We need an overhead gantry robot with two heads on one beam, each with its own vertical ram, to load a row of machines. The buyer is an integrator who fits it to one customer's machining line: coolant mist, chips, two shifts. They bring the grippers, cabinet and fence. Count on twelve a year. Build cost should stay under 18 lakh rupees without the cabinet. We're a welding and machining shop. Our portal mill takes 6 m in one holding, and there's no money for dies at this volume.

Each ram carries 60 kg, gripper included, and both directions run at 940 mm/s. Each head must cover 4.2 m with the other parked, and the two rams must work as close as 450 mm apart. Lift is 750 mm, with the tool flange coming down to 1.55 m above the floor or lower. Repeat within ±0.5 mm. The flange is ISO 9409-1-100-6-M8. The site has 400 V three-phase, 5 kW for our motors, and air at 6 bar.

There's 7 m between the building's columns and 4.2 m of headroom, and the roof can't carry anything. Machines fill the floor along the whole line. Their housings are 2.0 m high and stand from 0.2 to 0.9 m behind the line the rams work on, so we can't put anything on the floor there. The slab takes M20 anchors and is up to 10 mm out of level. Their forklift lifts 1 tonne. If the controls fail at full speed, the heads must come to rest without wrecking anything. A ram must not drop when power goes, and must be held safely while someone changes its motor. Wear parts must be changeable with the beam left in place.

# The design

**What the frame and drives have to carry**

I estimate a head at 200 kg: 108 kg of carriage and drives, a 32 kg ram and 60 kg of payload. I set the acceleration at 2 m/s². The frame's worst steady load is both heads together, 3.9 kN, either at mid-span or beside one column. The worst shock for the columns is a head running unbraked into the end of the beam; for twist in the beam, it is a ram dropping onto its lower stop.

**Reaching over the machines**

Legs under the beam would be the lightest frame, but the machines stand there. Hanging the beam from the roof is ruled out too. So two columns stand behind the machines and carry the beam forward on arms. The floor plates begin 1,049 mm behind the rams' line.

The price is a bending moment in the column. Two heads at 1.62 m, half the finished beam at 1.11 m and the arm's own weight make about 11 kN m. A 200 x 300 x 8 box tube has a section modulus of about 658 cm³, so the stress is 17 MPa. A knee brace at 35 degrees carries load around the mitred corner, where two thin walls meet. Below, each column flares to a foot of 500 x 700. With the heads on, the frame would tip forward if it were not anchored, so the floor plates are anchored first.

Each column stands on four M24 studs with nuts above and below. They allow about 8 mm down and 13 mm up, which covers the uneven slab.

**Keeping the beam from twisting**

The rams hang 507 mm in front of the beam's centre, so torsion matters as much as bending. An open section with the same walls would be about 400 times softer in twist than a closed box. I take a 200 x 300 x 10 tube, 6,000 long, which is what the portal mill can hold. With both heads at mid-span it sags FL³/48EI = 0.3 mm between the columns. It twists about 0.23 mrad, which moves a lowered tool about 0.3 mm. Ribs stand inside behind the pads that bolt to the arms, 500 mm from the tube's ends, where a welder can still reach.

The welded beam weighs about 630 kg: 440 kg of tube, the rest mostly seats and pads. It bolts to each column with eight M16 and two dowels, so every lift stays under a tonne.

**One milled guideway for both heads**

A welded 6 m tube is not straight enough for rails. The seats therefore start as 20 mm bars. The beam is stress relieved and straightened to 2 mm, then both seats are milled in one holding to 12 mm with 4 mm shoulders. The rails lie on these shoulders, and the rack's back bears on the underside of the upper one. The rack's teeth point down, so chips fall out of them.

The rails are size 30, 240 mm apart. If a whole head hung at the ram's line, its moment would be 0.72 kN m. That puts 3.0 kN on two blocks, and about 2.5 kN on the one nearer the ram. A block of this size is rated for tens of kilonewtons. Rail joints in the two runs are staggered, so the carriage's blocks do not cross them together.

**Driving two heads independently**

A ball screw would serve one head only, unless its nuts turned. One fixed rack serves both heads, each with its own pinion. A 60 mm pinion behind a 10:1 gearbox gives 942 mm/s at 3,000 rpm.

Along the beam, a 1 kW motor drives a worm gearbox. A planetary unit would have less backlash and better efficiency, but the cost target favours the worm, and 80% efficiency is enough: 3.2 x 10 x 0.8 / 0.03 = 850 N. Accelerating a head with its rotor takes about 470 N plus drag.

The heads are mirrored, with both drives facing their own end of the beam. Two heads of the same hand would put one head's drive between the rams. Mirrored, the rams come within 400 mm before a switch stops them. The price is several handed parts.

**Lifting 60 kg**

The ram's length is a sum: 904 mm of travel, 420 mm of guide housing and 76 mm of buffers and striker make 1,400 mm. Raised, it reaches 3.68 m. That fits the headroom, so a costlier telescopic ram is not needed.

It is a slotted 100 mm section in 6063 aluminium. Lifting asks 92 x (9.81 + 2) x 0.03 = 33 N m of the pinion. A 1.5 kW motor through a planetary gearbox gives 4.8 x 10 x 0.94 = 45 N m. The same section in steel would add about 32 kg and ask 44 N m, which leaves almost nothing in hand.

The motor's 8 N m brake holds 80 N m at the pinion against 27 N m of weight. Before a motor or gearbox comes off, a red M12 bolt, parked on the stand-off, goes through the guide plate into one of 18 holes in the ram.

All four pinions are the same hardened part. On the beam the load reverses, so the pinion is pressed onto its shaft. On the lift it slides on, which keeps pressing forces out of the gearbox bearings, and a key drives it.

**When the controls fail**

A head reaches the end of the beam with about 104 J, rotor included. Two polyurethane buffers rated at 70 J each take it. They give about 11.2 mm, so the peak force is about 2 x 104 / 0.0112 = 19 kN. Even if the frame gave nothing, that would add only some 25 MPa of sideways bending at each column's neck, and 11 MPa fore and aft because the beam stands in front. The 15 mm end plate is weaker: its buffers push 99 mm in front of its bolts, so 19 kN bends it to about 200 MPa at the holes, and S235 yields at 235. It must be thicker. Two heads meeting bring 208 J onto two 130 J buffers. A sinking ram brings 75 J onto a 130 J buffer. A rising one brings 49 J, but failed controls may ignore the limit switch, and a motor still driving it up at its 3,000 N peak would add 39 J on a 70 J buffer, 18 J too much. So the lift buffer is the 130 J size too. It takes 49 + 3,000 x 0.016 = 97 J, and costs 7 mm of lift. With motors still driving, the other stops take 104 + 2,500 x 0.013 = 137 J of 140, 208 + 2,500 x 0.016 = 248 J of 260, and 75 + 3,000 x 0.016 = 123 J of 130.

Limit switches answer 50 mm before the beam's buffers and 40 mm before the rams'. At peak force a head stops in about 41 mm. That leaves under 10 ms to react, so from a home switch 100 mm before the beam's buffers the drives allow only 250 mm/s.

**Cables as a wear part**

Seven leads serve each head. One length stays inside the column and ends at a connector on the arm. The second length plugs in there, lies in an open duct and runs through an energy chain behind the beam. Of these seven leads, only that length flexes. The air hose and a separate tool cable also bend in a small chain beside the ram. The larger chain's 75 mm radius is 7.5 times the thickest lead.

**Making and assembling twelve a year**

Nothing needs a die of our own: the ram's slotted section is bought by the length. Most plates are laser-cut S235, long members are sawn tube and bar, and on these only faces that locate something are machined, after welding where heat would move them. Guides, racks, gearboxes and motors are bought.

The floor plates are anchored, the columns levelled, and the beam bolted on. Rails and rack follow, then blocks, carriage plates and travel drives. Each ram is built on the bench with its blocks, laid into its stand-off, and bolted and dowelled to the carriage. Lift drives and cables come last. A jack screw in each gearbox plate sets the mesh and keeps it.

**Check against the brief**

- Payload 60 kg and 940 mm/s: met by calculation on both axes.
- Travel 4.2 m: met, 4.67 m between switches with the other head parked.
- Rams 450 mm apart: met, 400 mm.
- Lift 750 mm, flange down to 1.55 m: met, 824 mm between switches, down to 1.37 m.
- Repeat ±0.5 mm: to be tested. The worm's backlash, and the flex of beam and columns as the other head moves, are the doubts, to be added up before release.
- Flange, 400 V, 5 kW, 6 bar: met; the four motors are rated 5 kW together at their shafts, and accelerating both heads while lifting both rams asks about 3.3 kW.
- 7 m bay and 4.2 m headroom: met, 6.14 m over the motors at the end stops, and 3.68 m high.
- Roof unloaded, housings cleared: met. The floor is free to 1,049 mm behind the line, and the carriages pass at 2.31 m.
- M20 anchors, 10 mm out of level: bolt size and levelling are met. The anchors' pull-out in an emergency stop depends on the slab, whose strength we must ask for, and is to be calculated, then tested.
- 1 tonne lifts: met, beam about 630 kg.
- Runaway stops: energy ratings are met with the motors off, and also with a motor still driving a ram up, 97 J on a 130 J buffer; buffers to be tested. The other driven stops come within 6% of their ratings on estimated masses, so they need larger buffers. The end plate must be thicker, and the ram's top and tool plates, bent the same way, are still to be calculated.
- Ram held without power: met. During a motor change: met only at the holes, 50 mm apart; a dead motor may stop the ram between them, so a prop has to be designed.
- Wear parts with the beam in place: met, but awkwardly. The stand-off is closed, so a lower ram block, or an inner carriage block, means taking the ram unit off its dowels.
- Coolant mist, chips and two shifts: to be tested. The rails are open, so the blocks rely on their end seals. Rail covers have still to be designed, and life over two shifts to be worked out.
- 18 lakh rupees: not costed; a priced parts list must settle it. The worm gearboxes, sawn stock, common pinion and absence of dies serve it.

design.py (build123d, millimetres) builds the pieces and their assembly, and ends with product, the parts list, where each made piece names the folder of its shop programs. Part 1 of 4:

FILE: design.py
"""Overhead linear gantry: a box beam on two flared columns, and two mirrored heads, each with a vertical ram."""
import math
from collections import defaultdict
from itertools import permutations
from typing import NamedTuple

from build123d import *

# x runs along the beam from its near end; y = 0 is the face of the X rails. On a head, u runs from its ram toward its own end of the beam.

UP, DOWN, FRONT, BACK, RIGHT, LEFT = (0, 0, 1), (0, 0, -1), (0, -1, 0), (0, 1, 0), (1, 0, 0), (-1, 0, 0)
PITCH = {3: 0.5, 4: 0.7, 5: 0.8, 6: 1, 8: 1.25, 10: 1.5, 12: 1.75, 16: 2, 24: 3}  # ISO 261
CORE = {4: 3.3, 5: 4.2, 6: 5, 8: 6.8, 10: 8.5, 12: 10.2, 16: 14, 24: 21}  # tap drills
CLEAR = {3: 3.4, 4: 4.5, 5: 5.5, 6: 6.6, 8: 9, 12: 13.5, 16: 17.5}  # ISO 273
CAP_HEAD = {3: (5.5, 2.5), 4: (7, 3), 5: (8.5, 4), 6: (10, 5), 8: (13, 6), 12: (18, 10), 16: (24, 14)}  # ISO 4762: head, key
HEXAGON = {12: (18, 7.5, 10.8), 16: (24, 10, 14.8), 24: (36, 15, 21.5)}  # ISO 4017, 4032: flats, head, nut
WASHER = {8: (8.4, 16, 1.6), 16: (17, 30, 3), 24: (25, 44, 4)}  # ISO 7089
LARGE_WASHER = (13, 30, 6)  # DIN 7349 M12
SINK = {4: 9, 6: 13.5, 8: 18}  # countersinks for ISO 10642
M8_POCKET = (15, 8.5)
LEAD_IN, SLIP, GRIND = 0.5, 0.02, 0.5
EDGE_BREAK = 0.4  # on the open cut edges of the pieces that are not tumbled


class Holes(NamedTuple):
    """Like holes in one face. kind: drill, ream, bore, tap (through) or blind (tapped to depth)."""
    face: Plane
    spots: list
    d: float
    depth: float
    kind: str = "drill"
    pocket: tuple = None
    sink: float = 0
    fine: float = 0  # the pitch of a fine thread


def top(z):
    return Plane.XY.offset(z)


def grid(xs, ys):
    return [(x, y) for x in xs for y in ys]


def corners(x, y):
    return grid((-x, x), (-y, y))


def ring(d, count, start=45):
    return [(d / 2 * math.cos(a), d / 2 * math.sin(a)) for a in (math.radians(start + 360 * k / count) for k in range(count))]


def row(first, pitch, length, y=0, shift=0):
    return [(shift + first + k * pitch, y) for k in range(int((length - first - 10) // pitch) + 1)]


# ---- Beam
RAIL_Z, RAIL_GAP = 2510, 240  # midway between the rails: all upper heights count from here
BEAM_L, BEAM_H, BEAM_D, BEAM_Z = 6000, 300, 200, RAIL_Z + 8
BEAM_WALL, BEAM_R = 10, 15
UPPER_Z, LOWER_Z = RAIL_Z + RAIL_GAP / 2, RAIL_Z - RAIL_GAP / 2


class Guide(NamedTuple):
    """A profile rail and its square ball block."""
    rail_w: float
    rail_h: float
    pitch: float
    screw: int
    pocket: tuple
    block_w: float
    height: float
    body_l: float
    seal_l: float
    holes: tuple
    thread_l: float


X_GUIDE = Guide(28, 26, 80, 8, (14, 12), 60, 45, 70, 14, (20, 20), 10)  # HGR30, HGH30CA
Z_GUIDE = Guide(20, 17.5, 60, 5, (9.5, 8.5), 44, 30, 50, 13, (18, 16), 6)  # HGR20, HGH20CA
GUIDE_PLAY = 0.04
X_RAIL_L, X_RAIL_CUT = 2000, 545  # one rail is cut in two, so that the lower run's joints are staggered
UPPER_FIRST = X_GUIDE.pitch / 2
LOWER_FIRST = (X_RAIL_CUT - UPPER_FIRST) % X_GUIDE.pitch
# The welded beam is stress relieved and straightened to 2 mm; then, in one holding, 4 mm comes off the seats' shoulders and 8 mm off their faces.
SEAT_Y, SEAT_T, SHOULDER_H, SEAT_STOCK = X_GUIDE.rail_h, 12, 4, 20
UPPER_SEAT_L, LOWER_SEAT_L = 2320, BEAM_L / 3  # each seat is three butted lengths, milled as one
UPPER_SEATS = {"Upper seat start": (-BEAM_L / 2, -UPPER_SEAT_L / 2), "Upper seat": (-UPPER_SEAT_L / 2, UPPER_SEAT_L / 2), "Upper seat end": (UPPER_SEAT_L / 2, BEAM_L / 2)}
BEAM_FRONT = SEAT_Y + SEAT_T
BEAM_Y, BEAM_BACK, BEAM_TOP = BEAM_FRONT + BEAM_D / 2, BEAM_FRONT + BEAM_D, BEAM_Z + BEAM_H / 2
UPPER_SEAT_W, UPPER_SEAT_Z, LOWER_SEAT_W, LOWER_SEAT_Z = 80, RAIL_Z + 96, 40, LOWER_Z - 2
STRIP_W, STRIP_T, STRIP_Z = 20, 3, RAIL_Z - 43
RIB_IN, RIB_T, END_RIB_T, RIB_WINDOW = 500, 10, 20, (90, 160)  # a rib stands behind each pad, within an arm's reach of the tube's end
RIB_PLAY, RIB_R, SEAM_NOTCH_R = 4, 20, 10  # room for the tube's tolerance, its inside corners and its seam
END_T, END_H, END_FRONT, END_BACK, END_BOLTS = 15, 288, -45, 254, (68, 118)


class Buffer(NamedTuple):
    """An elastomer buffer on an M8 stud, with the stroke and the joules of an emergency stop."""
    d: float
    tip: float
    length: float
    stroke: float
    joules: float


# Unbraked at 940 mm/s, with payload and rotor: a head brings 104 J onto two small buffers, and two heads 208 J onto two large ones;
# a ram brings 75 J down onto a large one, and 49 J up onto another, or 97 J with its motor still driving.
SMALL_BUFFER, LARGE_BUFFER, BUFFER_STUD = Buffer(32, 26, 28, 13, 70), Buffer(40, 34, 35, 16, 130), 12
STRIKER_D, STRIKER_T = 40, 6  # the steel face that an end buffer or a lift buffer meets

# ---- Rack and pinion: module 2, 20 degrees
MODULE, PRESSURE_ANGLE, BACKLASH = 2, 20, 0.1
TOOTH = math.pi * MODULE
RACK_W, RACK_BACK, RACK_HOLE_Y, RACK_POCKET = 24, 22, 14, (11, 7)
RACK_TEETH, X_RACK_TEETH, Z_RACK_TEETH = 160, 948, 164  # one section; the beam's six butted sections, the first cut short; a ram's rack
RACK_HOLE_TEETH, X_RACK_FIRST, Z_RACK_FIRST = 20, 18, 12  # teeth from screw to screw, and to the first screw
Z_RACK_L, RACK_X, RACK_Z = Z_RACK_TEETH * TOOTH, 3, RAIL_Z + 52
# Each rail lies on a shoulder, and the rack's back bears on the underside of the upper one: from and to, across each seat
UPPER_SHOULDER = (RACK_Z + RACK_BACK - UPPER_SEAT_Z, UPPER_Z - X_GUIDE.rail_w / 2 - UPPER_SEAT_Z)
LOWER_SHOULDER = (-LOWER_SEAT_W / 2, LOWER_Z - X_GUIDE.rail_w / 2 - LOWER_SEAT_Z)
PINION_TEETH, PINION_L, PINION_HUB, PINION_BORE, PINION_RECESS, HUB_FILLET = 30, 40, 40, 22, (36, 8), 0.8
PINION_R = MODULE * PINION_TEETH / 2
PINION_SEAT_L = PINION_L - PINION_RECESS[1] - 1
# The pinions' bores are H6. X reverses, so its pinion is pressed onto an s6 seat: the least grip, 0.02, carries 150 N m against peaks of 75.
# The ram's weight loads a Z pinion one way: it slides onto the gearbox's h7 shaft, its key drives it (170 MPa at 90 N m), and its end screw clamps it.
PINION_SEAT_D, OUTPUT_D = PINION_BORE + 0.035, PINION_BORE - SLIP
END_WASHER_D, END_WASHER_T, END_THREAD_L = 34, 6, 16


class Key(NamedTuple):
    """DIN 6885 A, with the depths of its ways in shaft and hub."""
    w: float
    h: float
    length: float
    shaft: float
    hub: float


SMALL_KEY, LARGE_KEY = Key(6, 6, 25, 3.5, 2.8), Key(8, 7, 70, 4, 3.3)
FELT_TEETH, FELT_U, FELT_AXLE_D = 18, 364, 12
FELT_R = MODULE * FELT_TEETH / 2

# ---- Columns
COLUMN_X, COLUMN_Y = 2300, 1250  # from the beam's middle, and behind the rails
COLUMN_W, COLUMN_D, COLUMN_R = 200, 300, 12
COLUMN_WALL, PANEL_T, NECK_T = 8, 8, 10
FLOOR_W, FLOOR_D, FLOOR_T, FLOOR_R = 900, 1140, 20, 60
ANCHORS, ANCHOR_D = corners(130, 380), 22  # for the site's M20 anchors
BASE_W, BASE_D, BASE_T, BASE_R, BASE_TOP = 680, 920, 25, 25, 100
BASE_WINDOW, NECK_WINDOW = (400, 600), (120, 220)
STUD_X, STUD_Y, STUD_L, STUD_HOLE = 295, 410, 160, 28
LUG_W, LUG_H, LUG_T, LUG_GAP = 60, 90, 20, 35
FOOT_W, FOOT_D, FOOT_H = 500, 700, 990
SHAFT_Z = BASE_TOP + FOOT_H + NECK_T
SIDE_LEAN, FRONT_LEAN = (math.atan((foot - neck) / 2 / FOOT_H) for foot, neck in ((FOOT_W, COLUMN_W), (FOOT_D, COLUMN_D)))
BRACE_ANGLE, BRACE_L = 35, 685  # from the upright; along its centre line
BRACE_Z = BEAM_Z - COLUMN_D / 2 - BRACE_L * math.cos(math.radians(BRACE_ANGLE))  # where that line meets the shaft
VENT_D = 10  # opens the brace's hollow into the shaft, for welding and stress relief
PAD_L, PAD_H, PAD_T, HEAD_T, PAD_STOCK = 700, 330, 22, 22, 25  # pad and head plate are faced after welding
PAD_WINDOW = (120, 220)
PAD_BOLTS, PAD_DOWELS = grid((-300, -160, 160, 300), (-100, 100)), [(-230, 0), (230, 0)]
PAD_STOP_Z = 14 - PAD_H / 2  # a bolt and washer draw the ends of pad and head plate flush
SHAFT_L, ARM_L = BEAM_Z - SHAFT_Z, COLUMN_Y - BEAM_BACK - PAD_T - HEAD_T
INLET_UP, INLET_WINDOW, INLET_FLANGE, INLET_SCREWS = 300, (112, 36), (142, 45, 5), corners(65, 16)  # size 24 B connector
EARTH_SPOT, EARTH_LUG = (120, INLET_UP), (6.4, 12, 1, 22)  # on the rear panel; bore, ring, thickness, reach
HAND_HOLE_D, HAND_COVER, HAND_SCREWS = 90, (130, 130, 3), corners(50, 50)  # in the column's back, in line with the arm

# ---- Outlet, duct, tray and X chain
TRAY_Y, TRAY_W, TRAY_H, TRAY_T, TRAY_L, TRAY_START, TRAY_CLAMP_X = 495, 130, 45, 3, 2620, 225, 245
DUCT_Y, DUCT_W, DUCT_H, DUCT_T, DUCT_L, DUCT_SCREW_Y = 365, 120, 25, 2, 2000, 47  # its outer end lies on the head arm
OUTLET_HOLE_D, OUTLET_FLANGE, OUTLET_BODY, OUTLET_SCREWS = 50, (142, 60, 5), (118, 56, 28), corners(65, 25)  # size 24 B connector
HOOD, GLAND_D, GLAND_L = (118, 46, 52), 42, 22
OUTRIGGER_X, OUTRIGGER_W, OUTRIGGER_H, OUTRIGGER_WALL, OUTRIGGER_R, OUTRIGGER_L = (320, 1300), 50, 100, 6, 9, 320
TRAY_SCREW_Y, X_CHAIN_R, X_CHAIN_STRAIGHT, X_CHAIN_AXIS, LANE = 24, 75, 2500, 25, 12
X_CHAIN_END = (40, 100, 50, 5)  # long, wide, high, wall
LEAD_D = (5, 10, 7, 10, 7, 8, 6)  # earth, X power, X encoder, Z power, Z encoder, signals, air
LANES = [(k - 3) * LANE for k in range(len(LEAD_D))]
X_FLAG, TRACKS = (80, 18, 18), (80, 132, 184, 212)  # home, outer limit, and an inner limit for each head; a head's switches are over their own width apart
SWITCH, SWITCH_PITCH, SWITCH_NOSE = (40, 26, 12), 14, 17  # senses with its end
FLAT_SWITCH, FLAT_TAIL, FLAT_EYE, FLAT_EYE_D = (50, 25, 10), 15, 23, 20  # senses with its top
# Loaded and at full speed, a drive stops its head in 41 mm and its sinking ram in 29 mm. From a home switch toward its buffer the drives allow 250 mm/s:
# a ram that comes faster is stopped from there, in 95 mm even on its brake alone.
X_TRIP, Z_TRIP, HOME_TRIP = 50, 40, 100  # how far before the buffers the switches answer
SWITCH_SPOTS = [(-SWITCH_PITCH / 2, 0), (SWITCH_PITCH / 2, 0)]

# ---- Carriage
HAND, HEAD_X = {-1: "near", 1: "far"}, {-1: 1165, 1: 4110}  # each head, and where its ram stands
CARRIAGE_L, CARRIAGE_H, CARRIAGE_STOCK, CARRIAGE_IN = 500, 400, 20, 120
CARRIAGE_T, CARRIAGE_OUT = CARRIAGE_STOCK - GRIND, CARRIAGE_L - CARRIAGE_IN
CARRIAGE_BACK = SEAT_Y - X_GUIDE.height
CARRIAGE_FRONT = CARRIAGE_BACK - CARRIAGE_T
X_BLOCK_U, SHAFT_HOLE_D = (50 - CARRIAGE_IN, CARRIAGE_OUT - 50), 70
BUFFER_Y = CARRIAGE_BACK - CARRIAGE_T / 2  # the end buffers are in line with the plate
PIN_D, PIN_L, PIN_OUT = 8, 20, 9  # the plate hangs on its upper blocks by two pins, and each gearbox is jacked against one
BAR, BAR_BUFFER_Z, BAR_SCREW_Z = (40, 170, 25), 62, 30  # on the near head, thicker than two facing nipples stand out
HEAD_GAP = BAR[2] + LARGE_BUFFER.length
HEADER, HEADER_Z, HEADER_STUB, GREASE_TUBE_D, NOZZLE_H = (28, 26, 14), -34, (8, 10), 4, 14  # the grease line to the Z pinion
HEADER_U, HEADER_SPOTS = HEADER[1] / 2 - CARRIAGE_IN, [(0, -8), (0, 8)]
BACK_ROW_Z, EARTH_U, GAP_SWITCH_U = 185, 200, -84  # on the plate's back, above the beam
GAP_FOOT, GAP_BLADE, GAP_CLEAR = 50, 15, FLAT_SWITCH[2] + 4  # the near head's blade passes over the far head's switch
GAP_REACH = HEAD_GAP + CARRIAGE_IN + GAP_SWITCH_U - FLAT_EYE + 2 * X_TRIP
X_PINION_U, X_PINION_Z = 223, RACK_Z - PINION_R
STAND_Z, STAND_W, STAND_H, STAND_L, STAND_R = RAIL_Z - 20, 150, 300, 213, 15
STAND_WALL, FLANGE_WINDOW = 6, (120, 288)
FLANGE_W, FLANGE_H, FLANGE_STOCK = 240, 320, 20
FLANGE_T = FLANGE_STOCK - GRIND
FLANGE_BOLTS, FLANGE_DOWELS = grid((-100, 100), (-140, 0, 140)), [(-100, 70), (100, 70)]
ZPLATE_W, ZPLATE_T, ZPLATE_LOW, ZPLATE_HIGH, EAR_W, EAR_TOP = 180, 25, -200, 220, 35, 320
ZPLATE_BACK = CARRIAGE_FRONT - FLANGE_T - STAND_L
ZPLATE_FRONT, ZPLATE_H = ZPLATE_BACK - ZPLATE_T, ZPLATE_HIGH - ZPLATE_LOW
CHEEK_W, CHEEK_D = 35, 40
Z_SEAT_W, Z_SEAT_U, Z_SEAT_DEPTH = 96, -1, 5  # milled after welding: the outer blocks bear on its edge, the inner ones follow their rail
Z_SEAT_T = ZPLATE_T - Z_SEAT_DEPTH
Z_BLOCK_Z, Z_LIMIT_Z = (-120, 184), (-40, 80)
Z_SWITCH_Z = (*Z_LIMIT_Z, Z_LIMIT_Z[1] + HOME_TRIP - Z_TRIP)  # upper limit, lower limit, home
NIPPLE_UP, GREASE_WAY_D = 8, 18  # the lower blocks are greased from behind, through the plate under the stand-off
GREASE_WAY_Z = Z_BLOCK_Z[0] - Z_GUIDE.body_l / 2 - Z_GUIDE.seal_l - NIPPLE_UP
EDGE_PLUGS = grid((-175, 10), (17,))  # two spare threads in the Z plate's outer edge
TOW_U, TOW_W, TOW_T, TOW_R, TOW_TIP, TOW_SCREW_Z = 70, 110, 10, 12, (220, 120), RAIL_Z + 157
TOW_LOW = RAIL_Z + CARRIAGE_H / 2
TOW_HIGH = BEAM_TOP + TRAY_T + 2 * X_CHAIN_R
TOW_KNEES, TOW_LEG, TOW_SCREWS, CLAMP_Y = (230, 395), 62, (-35, 0, 35), 30
TOW_LINE = [(CARRIAGE_BACK + TOW_T / 2, -TOW_LEG), (CARRIAGE_BACK + TOW_T / 2, -TOW_T / 2), (TOW_KNEES[0], -TOW_T / 2),
            (TOW_KNEES[1], TOW_HIGH - TOW_LOW - TOW_T / 2), (TRAY_Y + TOW_TIP[1] / 2, TOW_HIGH - TOW_LOW - TOW_T / 2)]
TOW_CHAIN_U = (TOW_TIP[0] - X_CHAIN_END[0]) / 2
CLAMP, CLAMP_SPOTS = (108, 16, 16), [(-47, 0), (47, 0)]
BOX, BOX_Y, BOX_SPOTS = (70, 70, 22), 110, [(0, -24), (0, 24)]  # junction box

# ---- Drives
WORM_CENTRES, WORM_HALF, WORM_TOP, WORM_W, WORM_CORE_W, WORM_HUB_L = 63, 72, 102, 103, 84, 112  # NMRV 063
WORM_BORE, WORM_PILOT, WORM_PCD, WORM_ROOM, WORM_D, RATIO = 25, 80, 95, 104, 30, 10
WORM_PLATE, WORM_PLATE_Z, WORM_SLOTS = (146, 238, 10), 13, grid((-58, 58), (-91, 117))
MESH_SLOT, JACK_L, WORM_PIN, PLANET_PIN = (13, 9), 16, (0, 114), (42, 28)  # a set screw in each gearbox plate bears on a pin, and sets and keeps the mesh
WORM_Y = CARRIAGE_FRONT - WORM_PLATE[2] - WORM_W / 2
SHAFT_END_Y = SEAT_Y - PINION_L + PINION_SEAT_L
COLLAR_D, COLLAR_END = 32, SHAFT_END_Y - WORM_Y - WORM_HUB_L / 2
PINION_SHAFT_L = COLLAR_END + WORM_HUB_L - 1
SHAFT_KEYS = ((SMALL_KEY, PINION_BORE, PINION_SEAT_L / 2), (LARGE_KEY, WORM_BORE, COLLAR_END + WORM_HUB_L / 2))
PLANET_D, PLANET_L, PLANET_PILOT, PLANET_PCD = 90, 105, 68, 80  # 90 mm planetary frame
SUN_D, RING_D, GEAR_Z, GEAR_W = 8, 72, 55, 20  # pitch circles
ADAPTER_W, ADAPTER_L, ADAPTER_CORNER_D, KEY_HOLE = 88, 50, 114, (20, 38)
PLANET_SEAMS, COVER_POCKET, COVER_POCKET_R = (12, 97), (13, 22, 4), 51
PLANET_PLATE, PLANET_SLOTS = (120, 120, 10), corners(46, 46)
BRACKET_T, BRACKET_STOCK, Z_PINION_Z = 12, 15, RAIL_Z + 243  # the bracket is faced after welding, square to the blocks' seat
GUARD_T, GUARD_W, GUARD_H, GUARD_D, GUARD_TAB, GUARD_SCREW_Z = 3, 24, 84, 82, (14, 60), 18
GUARD_FLAP = (14, 64, 52)  # closes the inner side: how far from the legs, high, deep
MOTOR_W, MOTOR_FLANGE_T, MOTOR_PILOT, MOTOR_PCD, MOTOR_SHAFT = 86, 10, 70, 100, (19, 35)
STATOR_D, ROTOR_D, STATOR_Z, ENCODER_CAP_L, BRAKE_L = 74, 44, 22, 24, 24
X_MOTOR_L, X_STACK, Z_MOTOR_L, Z_STACK = 115, 70, 175, 95
SOCKET_X, SOCKET_Y, SOCKET_D, SOCKET_BACK, SOCKET_THREAD, PLUG_L = 15, 62, 17, 28, 8, 40  # M17 circular connectors
B6202, B6204, B6006, B6009 = (15, 35, 11), (20, 47, 14), (30, 55, 13), (45, 75, 16)  # bearings: bore, outside, width
SEAL_30, SEAL_45, LIP_GRIP = (30, 47, 7), (45, 62, 8), 0.5  # DIN 3760

# ---- Ram
RAM_W, RAM_L, RAM_R, RAM_Z, SLOT_U = 100, 1400, 4, RAIL_Z - 1120, 25
SLOT_W, SLOT_LIP, SLOT_ROOM, SLOT_DEPTH = 9, 5, 20, 14
RAM_WALL, RAM_HOLLOW_W, RAM_CORNER_U, RAM_THREAD_L = 9, 22, 42, 27
RAIL_SEAT_W, RAIL_SEAT_DEPTH = 21, 2  # milled in the ram's back: both rails bear on the land between them
RAIL_LAND_W, RAIL_SEAT_Y = 2 * SLOT_U - Z_GUIDE.rail_w, RAM_W / 2 - RAIL_SEAT_DEPTH
RAM_Y, RAM_TOP = ZPLATE_FRONT + Z_SEAT_DEPTH - Z_GUIDE.height - RAIL_SEAT_Y, RAM_Z + RAM_L
RAM_CORES, RAM_CORNERS = corners(SLOT_U, SLOT_U), corners(RAM_CORNER_U, RAM_CORNER_U)
Z_RAIL_L, NUT_W, NUT_T = 1380, 18, 6
TOOL_W, TOOL_D, TOOL_T, TOOL_FRONT = 120, 169, 15, 61
TOOL_PCD, TOOL_PILOT = 100, (63, 6)  # ISO 9409-1-100-6-M8
SOCKET_PORT, AIR_PORT, PORT_L = (16, 1.5, 110), (14, 1, 70), (12, 22)  # in the ram's inner side: thread, pitch, height; threaded and whole length
CAP_D, CAP_T = 170, 20
DOWEL_SLOT = (9, 6 + SLIP)  # the rack's upper dowel sits in a reamed hole and takes the thrust; the lower one, in this slot, locates only across the ram
RAM_HOLE_D, BARB = 20, 0.4
# Before a Z motor or gearbox comes off, the lock bolt is taken from the stand-off's top and screwed through the Z plate into the ram's back.
LOCK_HOLE_D, LOCK_PITCH, LOCK_COUNT, LOCK_PARK_Y = 14, 50, 18, 168
Z_PINION_Y = RAM_Y - RACK_HOLE_Y - PINION_R
POST = (LARGE_BUFFER.d, ZPLATE_HIGH - STAND_H / 2, LARGE_BUFFER.d - Z_SEAT_T)  # stands on the stand-off, and widens the Z plate's upper edge for the buffer
POST_Z = ZPLATE_HIGH - POST[1] / 2
STOP_Y = ZPLATE_BACK - RAM_Y
LIFT_STOP_Y = STOP_Y - Z_SEAT_T / 2
Z_FLAG, Z_FLAG_SPOTS = (85, 18, 4), [(-28, 0), (28, 0)]
Z_CHAIN_U, Z_CHAIN_D, Z_CHAIN_TOP, Z_CHAIN_AXIS, Z_CHAIN_SPOTS = -76, 24, RAM_TOP + 50, 18, [(0, -6), (0, 6)]
Z_CHAIN_END = (20, 30, 32, 3)
HOOK_Z, HOOK_H, HOOK_T, HOOK_LEGS, HOOK_SCREW_Z = RAM_Z + 700, 36, 4, (36, 45), 9  # the chain's bracket on the ram

# ---- Travel, from buffer to buffer; at work the axes stay between their limit switches
END_ROOM = CARRIAGE_OUT + STRIKER_T + SMALL_BUFFER.length
OUTWARD = {-1: HEAD_X[-1] - END_ROOM, 1: BEAM_L - HEAD_X[1] - END_ROOM}
X_STROKE = BEAM_L - 2 * (END_ROOM + CARRIAGE_IN) - HEAD_GAP
Z_DOWN = RAM_TOP - LARGE_BUFFER.length - STAND_Z - ZPLATE_HIGH
Z_UP = STAND_Z + ZPLATE_LOW - STRIKER_T - RAM_Z - LARGE_BUFFER.length
Z_RACK_TOP = Z_PINION_Z + Z_DOWN + LARGE_BUFFER.stroke + 5 * MODULE  # still in mesh with the buffer squeezed
Z_FLAG_Z = (STAND_Z + Z_SWITCH_Z[0] - Z_UP + Z_TRIP - Z_FLAG[0] / 2, STAND_Z + Z_SWITCH_Z[1] + Z_DOWN - Z_TRIP + Z_FLAG[0] / 2)

# ---- Holes, each in its piece's coordinates
UPPER_ROW = row(UPPER_FIRST, X_GUIDE.pitch, BEAM_L, shift=-BEAM_L / 2)
RACK_ROW = row(RACK_X + X_RACK_FIRST * TOOTH, RACK_HOLE_TEETH * TOOTH, BEAM_L, shift=-BEAM_L / 2)
X_RACK_DOWELS = Holes(top(RACK_W), [((end - n) * TOOTH, RACK_HOLE_Y) for end in range(X_RACK_TEETH, 0, -RACK_TEETH) for n in (RACK_HOLE_TEETH, RACK_TEETH - RACK_HOLE_TEETH)],
                      6, RACK_W, "ream")  # two in each section, reamed through rack and seat together once the rack is set
Z_RACK_DOWELS = X_RACK_DOWELS._replace(spots=[(Z_RACK_L / 2 + k * RACK_HOLE_TEETH * TOOTH, RACK_HOLE_Y) for k in (-3, 3)])
DOWEL_SLOT_Z = Z_RACK_TOP - Z_RACK_L - RAM_Z + Z_RACK_DOWELS.spots[0][0]
SWITCH_PARKED = BEAM_L / 2 - END_ROOM + TOW_U + FLAT_EYE
X_FLAG_PLACES = [(s * x, y) for s in (-1, 1) for x, y in (
    (SWITCH_PARKED - HOME_TRIP + X_FLAG[0] / 2, TRACKS[0]), (SWITCH_PARKED - X_TRIP + X_FLAG[0] / 2, TRACKS[1]), (SWITCH_PARKED - X_STROKE + X_TRIP - X_FLAG[0] / 2, TRACKS[2 + (s > 0)]))]


def moved(spots, dx=0, dy=0):
    return [(x + dx, y + dy) for x, y in spots]


def rail_holes(guide, length, first):
    return Holes(top(guide.rail_h), row(first, guide.pitch, length), guide.screw + 1, guide.rail_h, pocket=guide.pocket)


def rack_holes(teeth, first):
    return Holes(top(RACK_W), row(first * TOOTH, RACK_HOLE_TEETH * TOOTH, teeth * TOOTH, RACK_HOLE_Y), CLEAR[6], RACK_W, pocket=RACK_POCKET)


def block_holes(guide):
    ends = [Plane((k * guide.body_l / 2, 0, 0), (0, k, 0), (k, 0, 0)) for k in (-1, 1)]
    return [Holes(top(guide.height), corners(*guide.holes), guide.screw, guide.thread_l, "tap"), *[Holes(end, seal_holes(guide).spots, 3, 8, "tap") for end in ends]]


def seal_holes(guide):
    return Holes(Plane.YZ.offset(guide.seal_l / 2), grid((6 - guide.block_w / 2, guide.block_w / 2 - 6), (guide.height / 2,)), CLEAR[3], guide.seal_l, pocket=(6, 3.5))


def grease_hole(guide):
    return Holes(Plane.YZ.offset(guide.seal_l / 2), [(0, (guide.height + guide.rail_h) / 2)], 6, 7, "tap")


BLADE_SPOTS = [(10 - GAP_FOOT, 0), (-10, 0)]


def carriage_holes(s):
    face, back, t, pinion_y = top(CARRIAGE_T), Plane((0, BACK_ROW_Z, 0), RIGHT, DOWN), CARRIAGE_T, X_PINION_Z - RAIL_Z
    holes = {
        "blocks": Holes(face, [p for u, y in grid(X_BLOCK_U, (-RAIL_GAP / 2, RAIL_GAP / 2)) for p in moved(corners(*X_GUIDE.holes), s * u, y)], CLEAR[8], t, pocket=M8_POCKET),
        "tow": Holes(face, [(s * TOW_U + x, TOW_SCREW_Z - RAIL_Z) for x in TOW_SCREWS], CLEAR[8], t, pocket=M8_POCKET),
        "flange": Holes(face, moved(FLANGE_BOLTS, 0, STAND_Z - RAIL_Z), 12, t, "tap"),
        "dowels": Holes(face, moved(FLANGE_DOWELS, 0, STAND_Z - RAIL_Z), 10, t, "ream"),
        "gearbox": Holes(face, moved(WORM_SLOTS, s * X_PINION_U, pinion_y), 8, t, "tap"),
        "shaft": Holes(face, [(s * X_PINION_U, pinion_y)], SHAFT_HOLE_D, t),
        "felt": Holes(face, [(s * FELT_U, RACK_Z - FELT_R - RAIL_Z)], 10, t, "tap"),
        "block pins": Holes(face, [(s * u, (RAIL_GAP + X_GUIDE.block_w + PIN_D) / 2) for u in X_BLOCK_U], PIN_D, t, "ream"),
        "jack pin": Holes(face, moved([WORM_PIN], s * X_PINION_U, pinion_y), PIN_D, t, "ream"),
        "strikers": Holes(Plane((s * CARRIAGE_OUT, 0, t / 2), BACK, (s, 0, 0)), grid((-RAIL_GAP / 2, RAIL_GAP / 2), (0,)), 6, END_THREAD_L, "blind"),
        "header": Holes(Plane((s * HEADER_U, HEADER_Z, 0), BACK, DOWN), HEADER_SPOTS, 4, 8, "blind"),
        "earth": Holes(back, [(s * EARTH_U, 0)], 6, 11, "blind")}
    if s > 0:
        holes["switch"] = Holes(back, moved(SWITCH_SPOTS, GAP_SWITCH_U), 4, 10, "blind")
    else:
        holes["blade"] = Holes(back, moved(BLADE_SPOTS, CARRIAGE_IN), 6, 11, "blind")
        holes["bar"] = Holes(Plane.YZ.offset(CARRIAGE_IN), [(STAND_Z - RAIL_Z + k * BAR_SCREW_Z, t / 2) for k in (-1, 1)], 8, 13, "blind")
    return holes


def z_plate_holes(s):
    seat = top(Z_SEAT_T)
    return {"blocks": Holes(seat, [p for u, y in grid((-SLOT_U, SLOT_U), Z_BLOCK_Z) for p in moved(corners(*Z_GUIDE.holes[::-1]), u, y)], CLEAR[5], Z_SEAT_T),
            "grease": Holes(seat, grid((-SLOT_U, SLOT_U), (GREASE_WAY_Z,)), GREASE_WAY_D, Z_SEAT_T),
            "lock": Holes(seat, [(0, GREASE_WAY_Z)], 12, Z_SEAT_T, "tap"),
            "striker": Holes(Plane((0, ZPLATE_LOW, Z_SEAT_T / 2), RIGHT, FRONT), [(0, 0)], 6, END_THREAD_L, "blind"),
            "plugs": Holes(Plane((s * ZPLATE_W / 2, 0, 0), BACK, (s, 0, 0)), [(y, s * z) for y, z in EDGE_PLUGS], 5, 8, "blind"),
            "chain": Holes(Plane((s * Z_CHAIN_U, ZPLATE_HIGH, ZPLATE_T / 2), UP, BACK), Z_CHAIN_SPOTS, 4, 10, "blind")}


def ram_holes(s):
    rack, inner = Plane((s * RAM_W / 2, 0, Z_RACK_TOP - Z_RACK_L - RAM_Z), UP, (s, 0, 0)), Plane((-s * RAM_W / 2, 0, 0), UP, (-s, 0, 0))
    back = Plane((0, RAM_W / 2, STAND_Z + GREASE_WAY_Z - RAM_Z), DOWN, BACK)
    return {"rack": Holes(rack, row(Z_RACK_FIRST * TOOTH, RACK_HOLE_TEETH * TOOTH, Z_RACK_L), 6, RAM_WALL, "tap"),
            "dowel": Holes(rack, moved(Z_RACK_DOWELS.spots[1:], 0, -RACK_HOLE_Y), 6, RAM_WALL, "ream"),
            "leads": Holes(inner, [(HOOK_Z - 70 - RAM_Z, 0)], RAM_HOLE_D, RAM_WALL),
            **{name: Holes(inner, [(z, 0)], d, RAM_WALL, "tap", fine=pitch) for name, (d, pitch, z) in (("socket", SOCKET_PORT), ("air coupling", AIR_PORT))},
            "lock": Holes(back, [(k * LOCK_PITCH, 0) for k in range(LOCK_COUNT)], LOCK_HOLE_D, RAM_WALL),
            "top": Holes(top(RAM_L), RAM_CORES, 8, RAM_THREAD_L, "blind"),
            "foot": Holes(Plane((0, 0, 0), RIGHT, DOWN), RAM_CORNERS, 8, RAM_THREAD_L, "blind")}


def upper_seat_holes(x0, x1):
    rows = {"rail": (moved(UPPER_ROW, 0, UPPER_Z - UPPER_SEAT_Z), 8, "tap"), "rack": (moved(RACK_ROW, 0, RACK_Z + RACK_HOLE_Y - UPPER_SEAT_Z), 6, "tap"),
            "dowels": (moved(X_RACK_DOWELS.spots, RACK_X - BEAM_L / 2, RACK_Z - UPPER_SEAT_Z), 6, "ream")}
    return {name: Holes(top(SEAT_T), [(x, y) for x, y in spots if x0 < x < x1], d, SEAT_T, kind) for name, (spots, d, kind) in rows.items()}


def jack_hole(pin, way, edge, t):
    """The thread from a gearbox plate's edge into the slot of its pin."""
    reach = edge - Vector(*pin).dot(Vector(way))
    return Holes(Plane(Vector(*pin, t / 2) + Vector(way) * reach, UP, way), [(0, 0)], 5, reach - PIN_D / 2, "tap")


BRACKET_FRONT = -PLANET_PLATE[0] / 2
COLUMN_BACK, OUTLET_SEAT = Plane((0, COLUMN_D / 2, SHAFT_L), LEFT, BACK), Plane((0, DUCT_Y - COLUMN_Y, COLUMN_D / 2), RIGHT, UP)
HOLES = {
    "Floor plate": {"studs": Holes(top(FLOOR_T), corners(STUD_X, STUD_Y), 24, FLOOR_T, "tap")},
    "Jack lug": {"screw": Holes(top(LUG_T), [(0, BASE_TOP - BASE_T / 2 - FLOOR_T)], 16, LUG_T, "tap")},
    "Foot rear panel": {"inlet": Holes(top(PANEL_T), moved(INLET_SCREWS, 0, INLET_UP), 4, PANEL_T, "tap"), "earth": Holes(top(PANEL_T), [EARTH_SPOT], 6, PANEL_T, "tap")},
    "Column shaft": {"hand hole": Holes(COLUMN_BACK, [(0, 0)], HAND_HOLE_D, COLUMN_WALL), "cover": Holes(COLUMN_BACK, HAND_SCREWS, 6, COLUMN_WALL, "tap"),
                     "vent": Holes(Plane((0, -COLUMN_D / 2, BRACE_Z - SHAFT_Z), RIGHT, FRONT), [(0, 0)], VENT_D, COLUMN_WALL)},
    "Hand cover": {"screws": Holes(top(HAND_COVER[2]), HAND_SCREWS, CLEAR[6], HAND_COVER[2])},
    "Head arm": {"tray": Holes(top(COLUMN_D / 2), [(0, TRAY_Y - COLUMN_Y + k * TRAY_SCREW_Y) for k in (-1, 1)], 6, COLUMN_WALL, "tap"),
                 "leads": Holes(OUTLET_SEAT, [(0, 0)], OUTLET_HOLE_D, COLUMN_WALL), "outlet": Holes(OUTLET_SEAT, OUTLET_SCREWS, 4, COLUMN_WALL, "tap")},
    "Head plate": {"bolts": Holes(top(HEAD_T), PAD_BOLTS, CLEAR[16], HEAD_T), "dowels": Holes(top(HEAD_T), PAD_DOWELS, 12, HEAD_T, "ream")},
    "Beam pad": {"bolts": Holes(top(PAD_T), PAD_BOLTS, 16, PAD_T, "tap"), "dowels": Holes(top(PAD_T), PAD_DOWELS, 12, PAD_T, "ream"),
                 **{HAND[s]: Holes(Plane((-s * PAD_L / 2, PAD_STOP_Z, PAD_T / 2), z_dir=(-s, 0, 0)), [(0, 0)], 12, 20, "blind") for s in HAND}},
    "Beam": {"flags": Holes(top(BEAM_H / 2), [p for x, y in X_FLAG_PLACES for p in moved(SWITCH_SPOTS, x, y - BEAM_Y)], 4, BEAM_WALL, "tap")},
    # The seats are tapped after welding: drill and tap run out in the beam's wall, which is drawn solid there
    **{name: upper_seat_holes(*span) for name, span in UPPER_SEATS.items()},
    "Lower seat": {"rail": Holes(top(SEAT_T), row(LOWER_FIRST, X_GUIDE.pitch, LOWER_SEAT_L, LOWER_Z - LOWER_SEAT_Z), 8, SEAT_T, "tap")},
    "End rib": {"bolts": Holes(top(END_RIB_T), corners(*END_BOLTS), 16, END_RIB_T, "tap")},
    "End plate": {"bolts": Holes(top(END_T), corners(*END_BOLTS), CLEAR[16], END_T),
                  "buffers": Holes(top(END_T), grid((BUFFER_Y - BEAM_Y,), (UPPER_Z - BEAM_Z, LOWER_Z - BEAM_Z)), 8, END_T, "tap")},
    "Outrigger": {"tray": Holes(top(OUTRIGGER_H / 2), [(0, TRAY_Y - BEAM_BACK + k * TRAY_SCREW_Y) for k in (-1, 1)], 6, OUTRIGGER_WALL, "tap"),
                  "duct": Holes(top(OUTRIGGER_H / 2), [(0, DUCT_Y - BEAM_BACK + k * DUCT_SCREW_Y) for k in (-1, 1)], 6, OUTRIGGER_WALL, "tap")},
    "Tray": {"chain": Holes(top(TRAY_T), grid((OUTRIGGER_X[0] - TRAY_START,), (-TRAY_SCREW_Y, TRAY_SCREW_Y)), CLEAR[6], TRAY_T),
             "screws": Holes(top(TRAY_T), grid((OUTRIGGER_X[1] - TRAY_START, COLUMN_X - TRAY_START), (-TRAY_SCREW_Y, TRAY_SCREW_Y)), CLEAR[6], TRAY_T),
             "clamp": Holes(Plane((TRAY_CLAMP_X - TRAY_START, 0, TRAY_T), FRONT, UP), CLAMP_SPOTS, 4, TRAY_T, "tap")},
    "Duct": {"screws": Holes(top(DUCT_T), grid([x - TRAY_START for x in OUTRIGGER_X], (-DUCT_SCREW_Y, DUCT_SCREW_Y)), CLEAR[6], DUCT_T)},
    "Buffer bar": {"screws": Holes(top(BAR[2]), grid((CARRIAGE_T / 2,), (-BAR_SCREW_Z, BAR_SCREW_Z)), CLEAR[8], BAR[2]),
                   "buffers": Holes(top(BAR[2]), grid((0,), (-BAR_BUFFER_Z, BAR_BUFFER_Z)), 8, BAR[2], "tap")},
    "Striker": {"screw": Holes(top(STRIKER_T), [(0, 0)], CLEAR[6], STRIKER_T, sink=SINK[6])},
    "X flag": {"screws": Holes(top(X_FLAG[2]), SWITCH_SPOTS, CLEAR[4], X_FLAG[2], sink=SINK[4])},
    "Gap blade": {"screws": Holes(Plane((0, GAP_CLEAR + GAP_BLADE, GAP_BLADE / 2), RIGHT, BACK), BLADE_SPOTS, CLEAR[6], GAP_CLEAR + GAP_BLADE)},
    "Carriage plate near": carriage_holes(-1),
    "Carriage plate far": carriage_holes(1),
    "Flange": {"bolts": Holes(top(FLANGE_T), FLANGE_BOLTS, CLEAR[12], FLANGE_T), "dowels": Holes(top(FLANGE_T), FLANGE_DOWELS, 10, FLANGE_T, "ream")},
    "Standoff": {"box": Holes(top(STAND_H / 2), moved(BOX_SPOTS, 0, -BOX_Y), 4, STAND_WALL, "tap"), "lock bolt": Holes(top(STAND_H / 2), [(0, -LOCK_PARK_Y)], 12, STAND_WALL, "tap")},
    "Z plate near": z_plate_holes(-1),
    "Z plate far": z_plate_holes(1),
    "Switch cheek": {"switches": Holes(top(CHEEK_D), [p for z in Z_SWITCH_Z for p in moved(SWITCH_SPOTS, 0, z)], 4, 10, "blind")},
    "Gearbox bracket": {"plate": Holes(top(BRACKET_T), PLANET_SLOTS, 8, BRACKET_T, "tap"),
                        "jack pin": Holes(top(BRACKET_T), [(PLANET_PIN[0], -PLANET_PIN[1])], PIN_D, BRACKET_T, "ream"),
                        "guard": Holes(Plane((BRACKET_FRONT, 0, BRACKET_T / 2), BACK, LEFT), grid((-GUARD_SCREW_Z, GUARD_SCREW_Z), (0,)), 4, 10, "blind")},
    "Worm plate": {"gearbox": Holes(top(WORM_PLATE[2]), ring(WORM_PCD, 4), CLEAR[8], WORM_PLATE[2], sink=SINK[8]),
                   "shaft": Holes(top(WORM_PLATE[2]), [(0, 0)], SHAFT_HOLE_D, WORM_PLATE[2]),
                   "pilot": Holes(Plane((0, 0, 0), RIGHT, DOWN), [(0, 0)], WORM_PILOT, 4, "bore"),
                   "jack": jack_hole(WORM_PIN, BACK, WORM_PLATE_Z + WORM_PLATE[1] / 2, WORM_PLATE[2])},
    "Planetary plate": {"gearbox": Holes(top(PLANET_PLATE[2]), ring(PLANET_PCD, 4, 0), CLEAR[6], PLANET_PLATE[2], sink=SINK[6]),
                        "shaft": Holes(top(PLANET_PLATE[2]), [(0, 0)], PINION_HUB + 10, PLANET_PLATE[2]),
                        "pilot": Holes(Plane((0, 0, 0), RIGHT, DOWN), [(0, 0)], PLANET_PILOT, 5, "bore"),
                        "jack": jack_hole(PLANET_PIN, RIGHT, PLANET_PLATE[0] / 2, PLANET_PLATE[2])},
    "Pinion shaft": {"pinion end": Holes(Plane((0, 0, 0), RIGHT, DOWN), [(0, 0)], 6, END_THREAD_L, "blind"),
                     "outer end": Holes(top(PINION_SHAFT_L), [(0, 0)], 6, END_THREAD_L, "blind")},
    "End washer": {"screw": Holes(top(END_WASHER_T), [(0, 0)], CLEAR[6], END_WASHER_T, sink=SINK[6])},
    "Tow arm": {"leg": Holes(Plane((0, CARRIAGE_BACK, TOW_SCREW_Z - TOW_LOW), RIGHT, FRONT), grid(TOW_SCREWS, (0,)), 8, TOW_T, "tap"),
                "switches": Holes(top(0), [p for y in TRACKS for p in moved(SWITCH_SPOTS, 0, y)] + moved(CLAMP_SPOTS, 0, CLAMP_Y), 4, TOW_T, "tap"),
                "chain": Holes(top(TOW_HIGH - TOW_LOW), moved(corners(TOW_CHAIN_U, TRAY_SCREW_Y), 0, TRAY_Y), 6, TOW_T, "tap")},
    "Pinion guard": {"screws": Holes(Plane((0, 0, 0), RIGHT, DOWN), grid((GUARD_W + GUARD_TAB[0] - BRACKET_T / 2,), (-GUARD_SCREW_Z, GUARD_SCREW_Z)), CLEAR[4], GUARD_T),
                     **{HAND[s]: Holes(Plane((GUARD_W / 2, -s * GUARD_H / 2, GUARD_T - BRACKET_FRONT), RIGHT, (0, -s, 0)), [(0, 0)], 6, GUARD_T, "tap") for s in HAND}},
    "Ram": ram_holes(-1),
    "Ram far": ram_holes(1),
    "Nut strip": {"rail": Holes(top(NUT_T), row(Z_GUIDE.pitch / 2, Z_GUIDE.pitch, Z_RAIL_L), 5, NUT_T, "tap")},
    "Tool plate": {"pilot": Holes(top(TOOL_T), [(0, 0)], *TOOL_PILOT, "bore"),
                   "ram": Holes(top(TOOL_T), RAM_CORNERS, CLEAR[8], TOOL_T, pocket=M8_POCKET),
                   "gripper": Holes(top(TOOL_T), ring(TOOL_PCD, 6, 0), 8, TOOL_T, "tap"),
                   "dowel": Holes(top(TOOL_T), ring(TOOL_PCD, 1, 90), 8, TOOL_T, "ream"),
                   "buffer": Holes(top(TOOL_T), [(0, LIFT_STOP_Y)], 8, TOOL_T, "tap")},
    "Top plate": {"ram": Holes(top(CAP_T), RAM_CORES, CLEAR[8], CAP_T, pocket=M8_POCKET), "buffer": Holes(top(CAP_T), [(0, STOP_Y)], 8, CAP_T, "tap")},
    "Stop post": {"screw heads": Holes(top(POST[2]), moved(corners(SLOT_U - Z_GUIDE.holes[1], Z_GUIDE.holes[0]), 0, Z_BLOCK_Z[1] - POST_Z), 11, POST[2])},
    "Z flag": {"screws": Holes(top(Z_FLAG[2]), Z_FLAG_SPOTS, CLEAR[4], Z_FLAG[2], sink=SINK[4])},
    "Chain bracket": {"ram": Holes(top(HOOK_T), grid((-HOOK_SCREW_Z, HOOK_SCREW_Z), (SLOT_U - RAM_W / 2,)), CLEAR[4], HOOK_T),
                      "chain": Holes(Plane((0, -HOOK_T, -Z_CHAIN_U - RAM_W / 2), RIGHT, FRONT), Z_CHAIN_SPOTS, 4, HOOK_T, "tap")},
}
COVER_HOLES = Holes(top(WORM_W / 2), ring(WORM_PCD, 8), 8, 14, "tap")
PLANET_HOLES = Holes(Plane((0, 0, 0), RIGHT, DOWN), ring(PLANET_PCD, 4, 0), 6, 12, "tap")
OUTPUT_SHOULDER = RAM_W / 2 + 2 + PINION_L - ZPLATE_W / 2 - PLANET_PLATE[2]
OUTPUT_HOLE = Holes(Plane((0, 0, OUTPUT_SHOULDER - PINION_SEAT_L), RIGHT, DOWN), [(0, 0)], 6, END_THREAD_L, "tap")
ADAPTER_HOLES = Holes(top(ADAPTER_L), ring(MOTOR_PCD, 4), 6, 14, "tap")
KEY_HOLES = [Holes(Plane((k * ADAPTER_W / 2, *KEY_HOLE), UP, (k, 0, 0)), [(0, 0)], 10, 14, "tap") for k in (-1, 1)]
MOTOR_HOLES = Holes(top(MOTOR_FLANGE_T), ring(MOTOR_PCD, 4), CLEAR[6], MOTOR_FLANGE_T)
SWITCH_HOLES = Holes(top(SWITCH[2]), SWITCH_SPOTS, CLEAR[4], SWITCH[2], pocket=(8, 6))
FLAT_SWITCH_HOLES = Holes(top(FLAT_SWITCH[2]), SWITCH_SPOTS, CLEAR[4], FLAT_SWITCH[2], pocket=(8, 4.5))
EARTH_HOLE = Holes(top(EARTH_LUG[2]), [(0, 0)], EARTH_LUG[0], EARTH_LUG[2])
INLET_HOLES = Holes(top(INLET_FLANGE[2]), INLET_SCREWS, CLEAR[4], INLET_FLANGE[2])
OUTLET_HOLES = Holes(top(OUTLET_FLANGE[2]), OUTLET_SCREWS, CLEAR[4], OUTLET_FLANGE[2])
HEADER_HOLES = Holes(top(HEADER[2]), HEADER_SPOTS, CLEAR[4], HEADER[2], pocket=(8, HEADER[2] - 6))
HEADER_INLET = Holes(Plane((-HEADER[0] / 2, 0, HEADER[2] / 2), UP, LEFT), [(0, 0)], 6, 7, "tap")
BOX_HOLES = Holes(top(BOX[2]), BOX_SPOTS, CLEAR[4], BOX[2], pocket=(8, BOX[2] - 6))
CLAMP_HOLES = Holes(top(CLAMP[2]), CLAMP_SPOTS, CLEAR[4], CLAMP[2], pocket=(8, CLAMP[2] - 6))
X_CHAIN_HOLES = Holes(top(X_CHAIN_END[3]), grid((0,), (-TRAY_SCREW_Y, TRAY_SCREW_Y)), CLEAR[6], X_CHAIN_END[3])
Z_CHAIN_HOLES = Holes(top(Z_CHAIN_END[3]), Z_CHAIN_SPOTS, CLEAR[4], Z_CHAIN_END[3])
TRAY_LINE = [(k * (TRAY_W - TRAY_T) / 2, z) for k, z in ((-1, TRAY_H), (-1, TRAY_T / 2), (1, TRAY_T / 2), (1, TRAY_H))]
DUCT_LINE = [(k * (DUCT_W - DUCT_T) / 2, z) for k, z in ((-1, DUCT_H), (-1, DUCT_T / 2), (1, DUCT_T / 2), (1, DUCT_H))]
GUARD_LINE = [(k * (GUARD_H - GUARD_T) / 2, z) for k, z in ((-1, GUARD_D), (-1, GUARD_T / 2), (1, GUARD_T / 2), (1, GUARD_D))]
FLAP_LINE = [(0, GUARD_T / 2), (GUARD_FLAP[0] - GUARD_T / 2, GUARD_T / 2), (GUARD_FLAP[0] - GUARD_T / 2, GUARD_FLAP[2])]
HOOK_LINE = [(-HOOK_LEGS[0], HOOK_T / 2), (-HOOK_T / 2, HOOK_T / 2), (-HOOK_T / 2, HOOK_LEGS[1])]
ON_FLOOR, HANGING = (Align.CENTER, Align.CENTER, Align.MIN), (Align.CENTER, Align.CENTER, Align.MAX)


# ======== Features and sketches that several pieces share
def drill(*groups):
    """Cuts groups of holes into the part that is being built."""
    for h in groups:
        with Locations(*[h.face.location * Pos(x, y) for x, y in h.spots]):
            Cylinder(h.d / 2, h.depth, align=HANGING, mode=Mode.SUBTRACT)
            if h.kind == "blind":
                Cylinder(CORE[h.d] / 2, h.depth + 3 * PITCH[h.d], align=HANGING, mode=Mode.SUBTRACT)
            if h.pocket:
                Cylinder(h.pocket[0] / 2, h.pocket[1], align=HANGING, mode=Mode.SUBTRACT)
            if h.sink:
                Cone(h.d / 2, h.sink / 2, (h.sink - h.d) / 2, align=HANGING, mode=Mode.SUBTRACT)


def box_section(w, h, wall, r):
    with BuildSketch(mode=Mode.PRIVATE) as section:
        RectangleRounded(w, h, r)
        RectangleRounded(w - 2 * wall, h - 2 * wall, r - wall, mode=Mode.SUBTRACT)
    return section.sketch


def stepped(*steps):
    """The half section, about Z, of cylinders given as (diameter, from, to)."""
    with BuildSketch(Plane.XZ, mode=Mode.PRIVATE) as section:
        for d, z0, z1 in steps:
            with Locations((0, z0)):
                Rectangle(d / 2, z1 - z0, align=Align.MIN)
    return section.sketch

def folded(line, t, r):
    """The section, in YZ, of a sheet of thickness t that is bent along a centre line with inside radius r."""
    points = [Vector(*p) for p in line]
    ways = [(b - a).normalized() for a, b in zip(points, points[1:])]
    pairs = list(zip([ways[0], *ways], [*ways, ways[-1]]))
    mitres = [Vector(-(a + b).Y, (a + b).X) * (t / 2 / (1 + a.dot(b))) for a, b in pairs]
    with BuildSketch(Plane.YZ, mode=Mode.PRIVATE) as section:
        Polygon(*[p - m for p, m in zip(points, mitres)], *[p + m for p, m in zip(points, mitres)][::-1], align=None)
        for p, m, (a, b) in list(zip(points, mitres, pairs))[1:-1]:
            inward = m if a.cross(b).Z > 0 else -m
            fillet(section.vertices().sort_by_distance(p + inward)[0], r)
            fillet(section.vertices().sort_by_distance(p - inward)[0], r + t)
    return section.sketch


def gear_outline(teeth, backlash):
    pitch_r, alpha = MODULE * teeth / 2, math.radians(PRESSURE_ANGLE)
    base_r, root_r, tip_r = pitch_r * math.cos(alpha), pitch_r - 1.25 * MODULE, pitch_r + MODULE

    def flank(r, k, side):
        roll = math.acos(min(base_r / r, 1))
        half = (TOOTH / 2 - backlash) / (2 * pitch_r) + math.tan(alpha) - alpha - math.tan(roll) + roll
        angle = 2 * math.pi * k / teeth + side * half
        return r * math.cos(angle), r * math.sin(angle)

    radii = [base_r + (tip_r - base_r) * (i / 5) ** 1.5 for i in range(6)]
    with BuildSketch(mode=Mode.PRIVATE) as outline:
        with BuildLine():
            for k in range(teeth):
                for side in (-1, 1):
                    Line(flank(root_r, k, side), flank(base_r, k, side))
                    Spline(*[flank(r, k, side) for r in radii])
                RadiusArc(flank(tip_r, k, -1), flank(tip_r, k, 1), -tip_r)
                RadiusArc(flank(root_r, k, 1), flank(root_r, k + 1, -1), -root_r)
        make_face()
    return outline.sketch


def rail_section(guide, play=0):
    """A rail's section in YZ: foot, waist, and the head that the balls run on."""
    w, h = guide.rail_w / 2 + play, guide.rail_h
    groove = guide.rail_w / 8
    half = [(w, 0), (w, 0.3 * h), (w - groove, 0.3 * h + groove), (w - groove, 0.75 * h - groove), (w, 0.75 * h), (w, h - 1.5), (w - 1.5, h + play)]
    with BuildSketch(Plane.YZ, mode=Mode.PRIVATE) as section:
        Polygon(*half, *[(-y, z) for y, z in half[::-1]], align=None)
    return section.sketch


def key_outline(key, shaft_d, z):
    """A key's outline on the floor of its way, on the +X side of a shaft along Z."""
    with BuildSketch(Plane.YZ.offset(shaft_d / 2 - key.shaft), mode=Mode.PRIVATE) as outline:
        with Locations((0, z)):
            SlotOverall(key.length, key.w, rotation=90)
    return outline.sketch


def keyed_bore(key, d, z):
    with BuildSketch(top(z), mode=Mode.PRIVATE) as outline:
        Circle(d / 2)
        Rectangle(d / 2 + key.hub, key.w, align=(Align.MIN, Align.CENTER))
    return outline.sketch


def rims(part, d, *heights):
    """The round edges of that diameter at those heights."""
    return [e for e in part.edges().filter_by(GeomType.CIRCLE) if abs(e.radius - d / 2) < 0.1 and any(abs(e.arc_center.Z - z) < 0.01 for z in heights)]


def outer_edges(part, axis=Axis.Z):
    """The outline of both faces of a flat plate, or of both ends of a tube or bar."""
    faces = part.faces().sort_by(axis)
    return faces[0].outer_wire().edges() + faces[-1].outer_wire().edges()


def sheet_edges(part, t):
    """The outline of a bent sheet, on both its faces: all edges but those where a round begins, and those across the thickness."""
    tangent = part.faces().filter_by(GeomType.CYLINDER).edges()
    return [e for e in part.edges() if e.geom_type == GeomType.CIRCLE or e not in tangent and abs(e.length - t) > 0.01]


# ======== Columns
def make_floor_plate():
    with BuildPart() as p:
        with BuildSketch():
            RectangleRounded(FLOOR_W, FLOOR_D, FLOOR_R)
            with Locations(*ANCHORS):
                Circle(ANCHOR_D / 2, mode=Mode.SUBTRACT)
        extrude(amount=FLOOR_T)
        chamfer(outer_edges(p), EDGE_BREAK)
        drill(*HOLES["Floor plate"].values())
    return p.part


def make_jack_lug():
    with BuildPart() as p:
        with BuildSketch() as outline:
            Rectangle(LUG_W, LUG_H, align=(Align.CENTER, Align.MIN))
            fillet(outline.vertices().group_by(Axis.Y)[-1], LUG_W / 4)
        extrude(amount=LUG_T)
        drill(*HOLES["Jack lug"].values())
    return p.part


def make_base_plate():
    with BuildPart() as p:
        with BuildSketch():
            RectangleRounded(BASE_W, BASE_D, BASE_R)
            RectangleRounded(*BASE_WINDOW, 2 * BASE_R, mode=Mode.SUBTRACT)
            with Locations(*corners(STUD_X, STUD_Y)):
                Circle(STUD_HOLE / 2, mode=Mode.SUBTRACT)
        extrude(amount=BASE_T)
        chamfer(outer_edges(p), EDGE_BREAK)
    return p.part


def panel_outline(foot, neck, lean, inset=0):
    """A leaning panel of the foot, laid flat; it stands on its inner edge."""
    slant, start = FOOT_H / math.cos(lean), PANEL_T * math.tan(lean)
    low, high = (foot - (foot - neck) * start / slant) / 2 - inset, neck / 2 - inset
    with BuildSketch(mode=Mode.PRIVATE) as outline:
        Polygon((-low, start), (low, start), (high, slant), (-high, slant), align=None)
    return outline.sketch


def make_foot_side_panel():
    with BuildPart() as p:
        extrude(panel_outline(FOOT_D, COLUMN_D, SIDE_LEAN), PANEL_T)
        chamfer(p.edges().group_by(Axis.Z)[-1].sort_by(SortBy.LENGTH)[-2:], EDGE_BREAK)  # the foot's corners; the other edges are welded
    return p.part


def make_foot_front_panel():
    with BuildPart() as p:
        extrude(panel_outline(FOOT_W, COLUMN_W, FRONT_LEAN, PANEL_T / math.cos(SIDE_LEAN)), PANEL_T)
    return p.part


def make_foot_rear_panel():
    with BuildPart() as p:
        extrude(panel_outline(FOOT_W, COLUMN_W, FRONT_LEAN, PANEL_T / math.cos(SIDE_LEAN)), PANEL_T)
        with BuildSketch(), Locations((0, INLET_UP)):
            RectangleRounded(*INLET_WINDOW, 4)
        extrude(amount=PANEL_T, mode=Mode.SUBTRACT)
        drill(*HOLES["Foot rear panel"].values())
    return p.part


def make_neck_plate():
    with BuildPart() as p:
        with BuildSketch():
            Rectangle(COLUMN_W, COLUMN_D)
            RectangleRounded(*NECK_WINDOW, BASE_R, mode=Mode.SUBTRACT)
        extrude(amount=NECK_T)
    return p.part


def make_column_shaft():
    with BuildPart() as p:
        extrude(box_section(COLUMN_W, COLUMN_D, COLUMN_WALL, COLUMN_R), SHAFT_L + COLUMN_D)
        split(bisect_by=Plane((0, 0, SHAFT_L), z_dir=(0, -1, 1)), keep=Keep.BOTTOM)  # mitre
        drill(*HOLES["Column shaft"].values())
    return p.part


def make_hand_cover():
    with BuildPart() as p:
        with BuildSketch():
            RectangleRounded(*HAND_COVER[:2], COLUMN_R)
        extrude(amount=HAND_COVER[2])
        drill(*HOLES["Hand cover"].values())
    return p.part


def make_head_arm():
    with BuildPart() as p:
        extrude(Plane.XZ.offset(-COLUMN_D) * box_section(COLUMN_W, COLUMN_D, COLUMN_WALL, COLUMN_R), ARM_L + COLUMN_D)
        split(bisect_by=Plane((0, 0, 0), z_dir=(0, -1, 1)), keep=Keep.TOP)
        drill(*HOLES["Head arm"].values())
    return p.part


def make_knee_brace():
    sin, cos = math.sin(math.radians(BRACE_ANGLE)), math.cos(math.radians(BRACE_ANGLE))
    with BuildPart() as p:
        extrude(top(-COLUMN_D) * box_section(COLUMN_W, COLUMN_D, COLUMN_WALL, COLUMN_R), BRACE_L + 2 * COLUMN_D)
        split(bisect_by=Plane((0, 0, 0), z_dir=(0, -cos, sin)), keep=Keep.TOP)
        split(bisect_by=Plane((0, 0, BRACE_L), z_dir=(0, sin, cos)), keep=Keep.BOTTOM)
    return p.part


def make_head_plate():
    with BuildPart() as p:
        with BuildSketch():
            Rectangle(PAD_L, PAD_H)
            RectangleRounded(*PAD_WINDOW, BASE_R, mode=Mode.SUBTRACT)
        extrude(amount=HEAD_T)
        chamfer(outer_edges(p), EDGE_BREAK)
        drill(*HOLES["Head plate"].values())
    return p.part


# ======== Beam
def make_beam():
    with BuildPart() as p:
        extrude(Plane.YZ * box_section(BEAM_D, BEAM_H, BEAM_WALL, BEAM_R), BEAM_L / 2, both=True)
        chamfer(outer_edges(p, Axis.X), EDGE_BREAK)
        drill(*HOLES["Beam"].values())
    return p.part


def make_beam_pad():
    with BuildPart() as p:
        with BuildSketch():
            Rectangle(PAD_L, PAD_H)
            RectangleRounded(*PAD_WINDOW, BASE_R, mode=Mode.SUBTRACT)
        extrude(amount=PAD_T)
        chamfer(outer_edges(p), EDGE_BREAK)
        drill(*HOLES["Beam pad"].values())
    return p.part


def rib_outline():
    with BuildSketch(mode=Mode.PRIVATE) as outline:
        with Locations((-RIB_PLAY / 2, -RIB_PLAY / 2)):  # it stands on the tube's floor, against the wall that carries the rails
            RectangleRounded(BEAM_D - 2 * BEAM_WALL - RIB_PLAY, BEAM_H - 2 * BEAM_WALL - RIB_PLAY, RIB_R)
        with Locations((0, BEAM_H / 2 - BEAM_WALL)):
            Circle(SEAM_NOTCH_R, mode=Mode.SUBTRACT)
        RectangleRounded(*RIB_WINDOW, BASE_R, mode=Mode.SUBTRACT)
    return outline.sketch


def make_rib():
    with BuildPart() as p:
        extrude(rib_outline(), RIB_T)
    return p.part


def make_end_rib():
    with BuildPart() as p:
        extrude(rib_outline(), END_RIB_T)
        drill(*HOLES["End rib"].values())
    return p.part


def seat_bar(piece, x0, x1, width, shoulder):
    with BuildPart() as p:
        with BuildSketch(Plane.YZ.offset(x0)):
            Rectangle(width, SEAT_T, align=(Align.CENTER, Align.MIN))
            with Locations((shoulder[0], 0)):
                Rectangle(shoulder[1] - shoulder[0], SEAT_T + SHOULDER_H, align=Align.MIN)
        extrude(amount=x1 - x0)
        drill(*HOLES[piece].values())
    return p.part


def upper_seat(piece):
    return seat_bar(piece, *UPPER_SEATS[piece], UPPER_SEAT_W, UPPER_SHOULDER)


def make_upper_seat_start():
    return upper_seat("Upper seat start")


def make_upper_seat():
    return upper_seat("Upper seat")
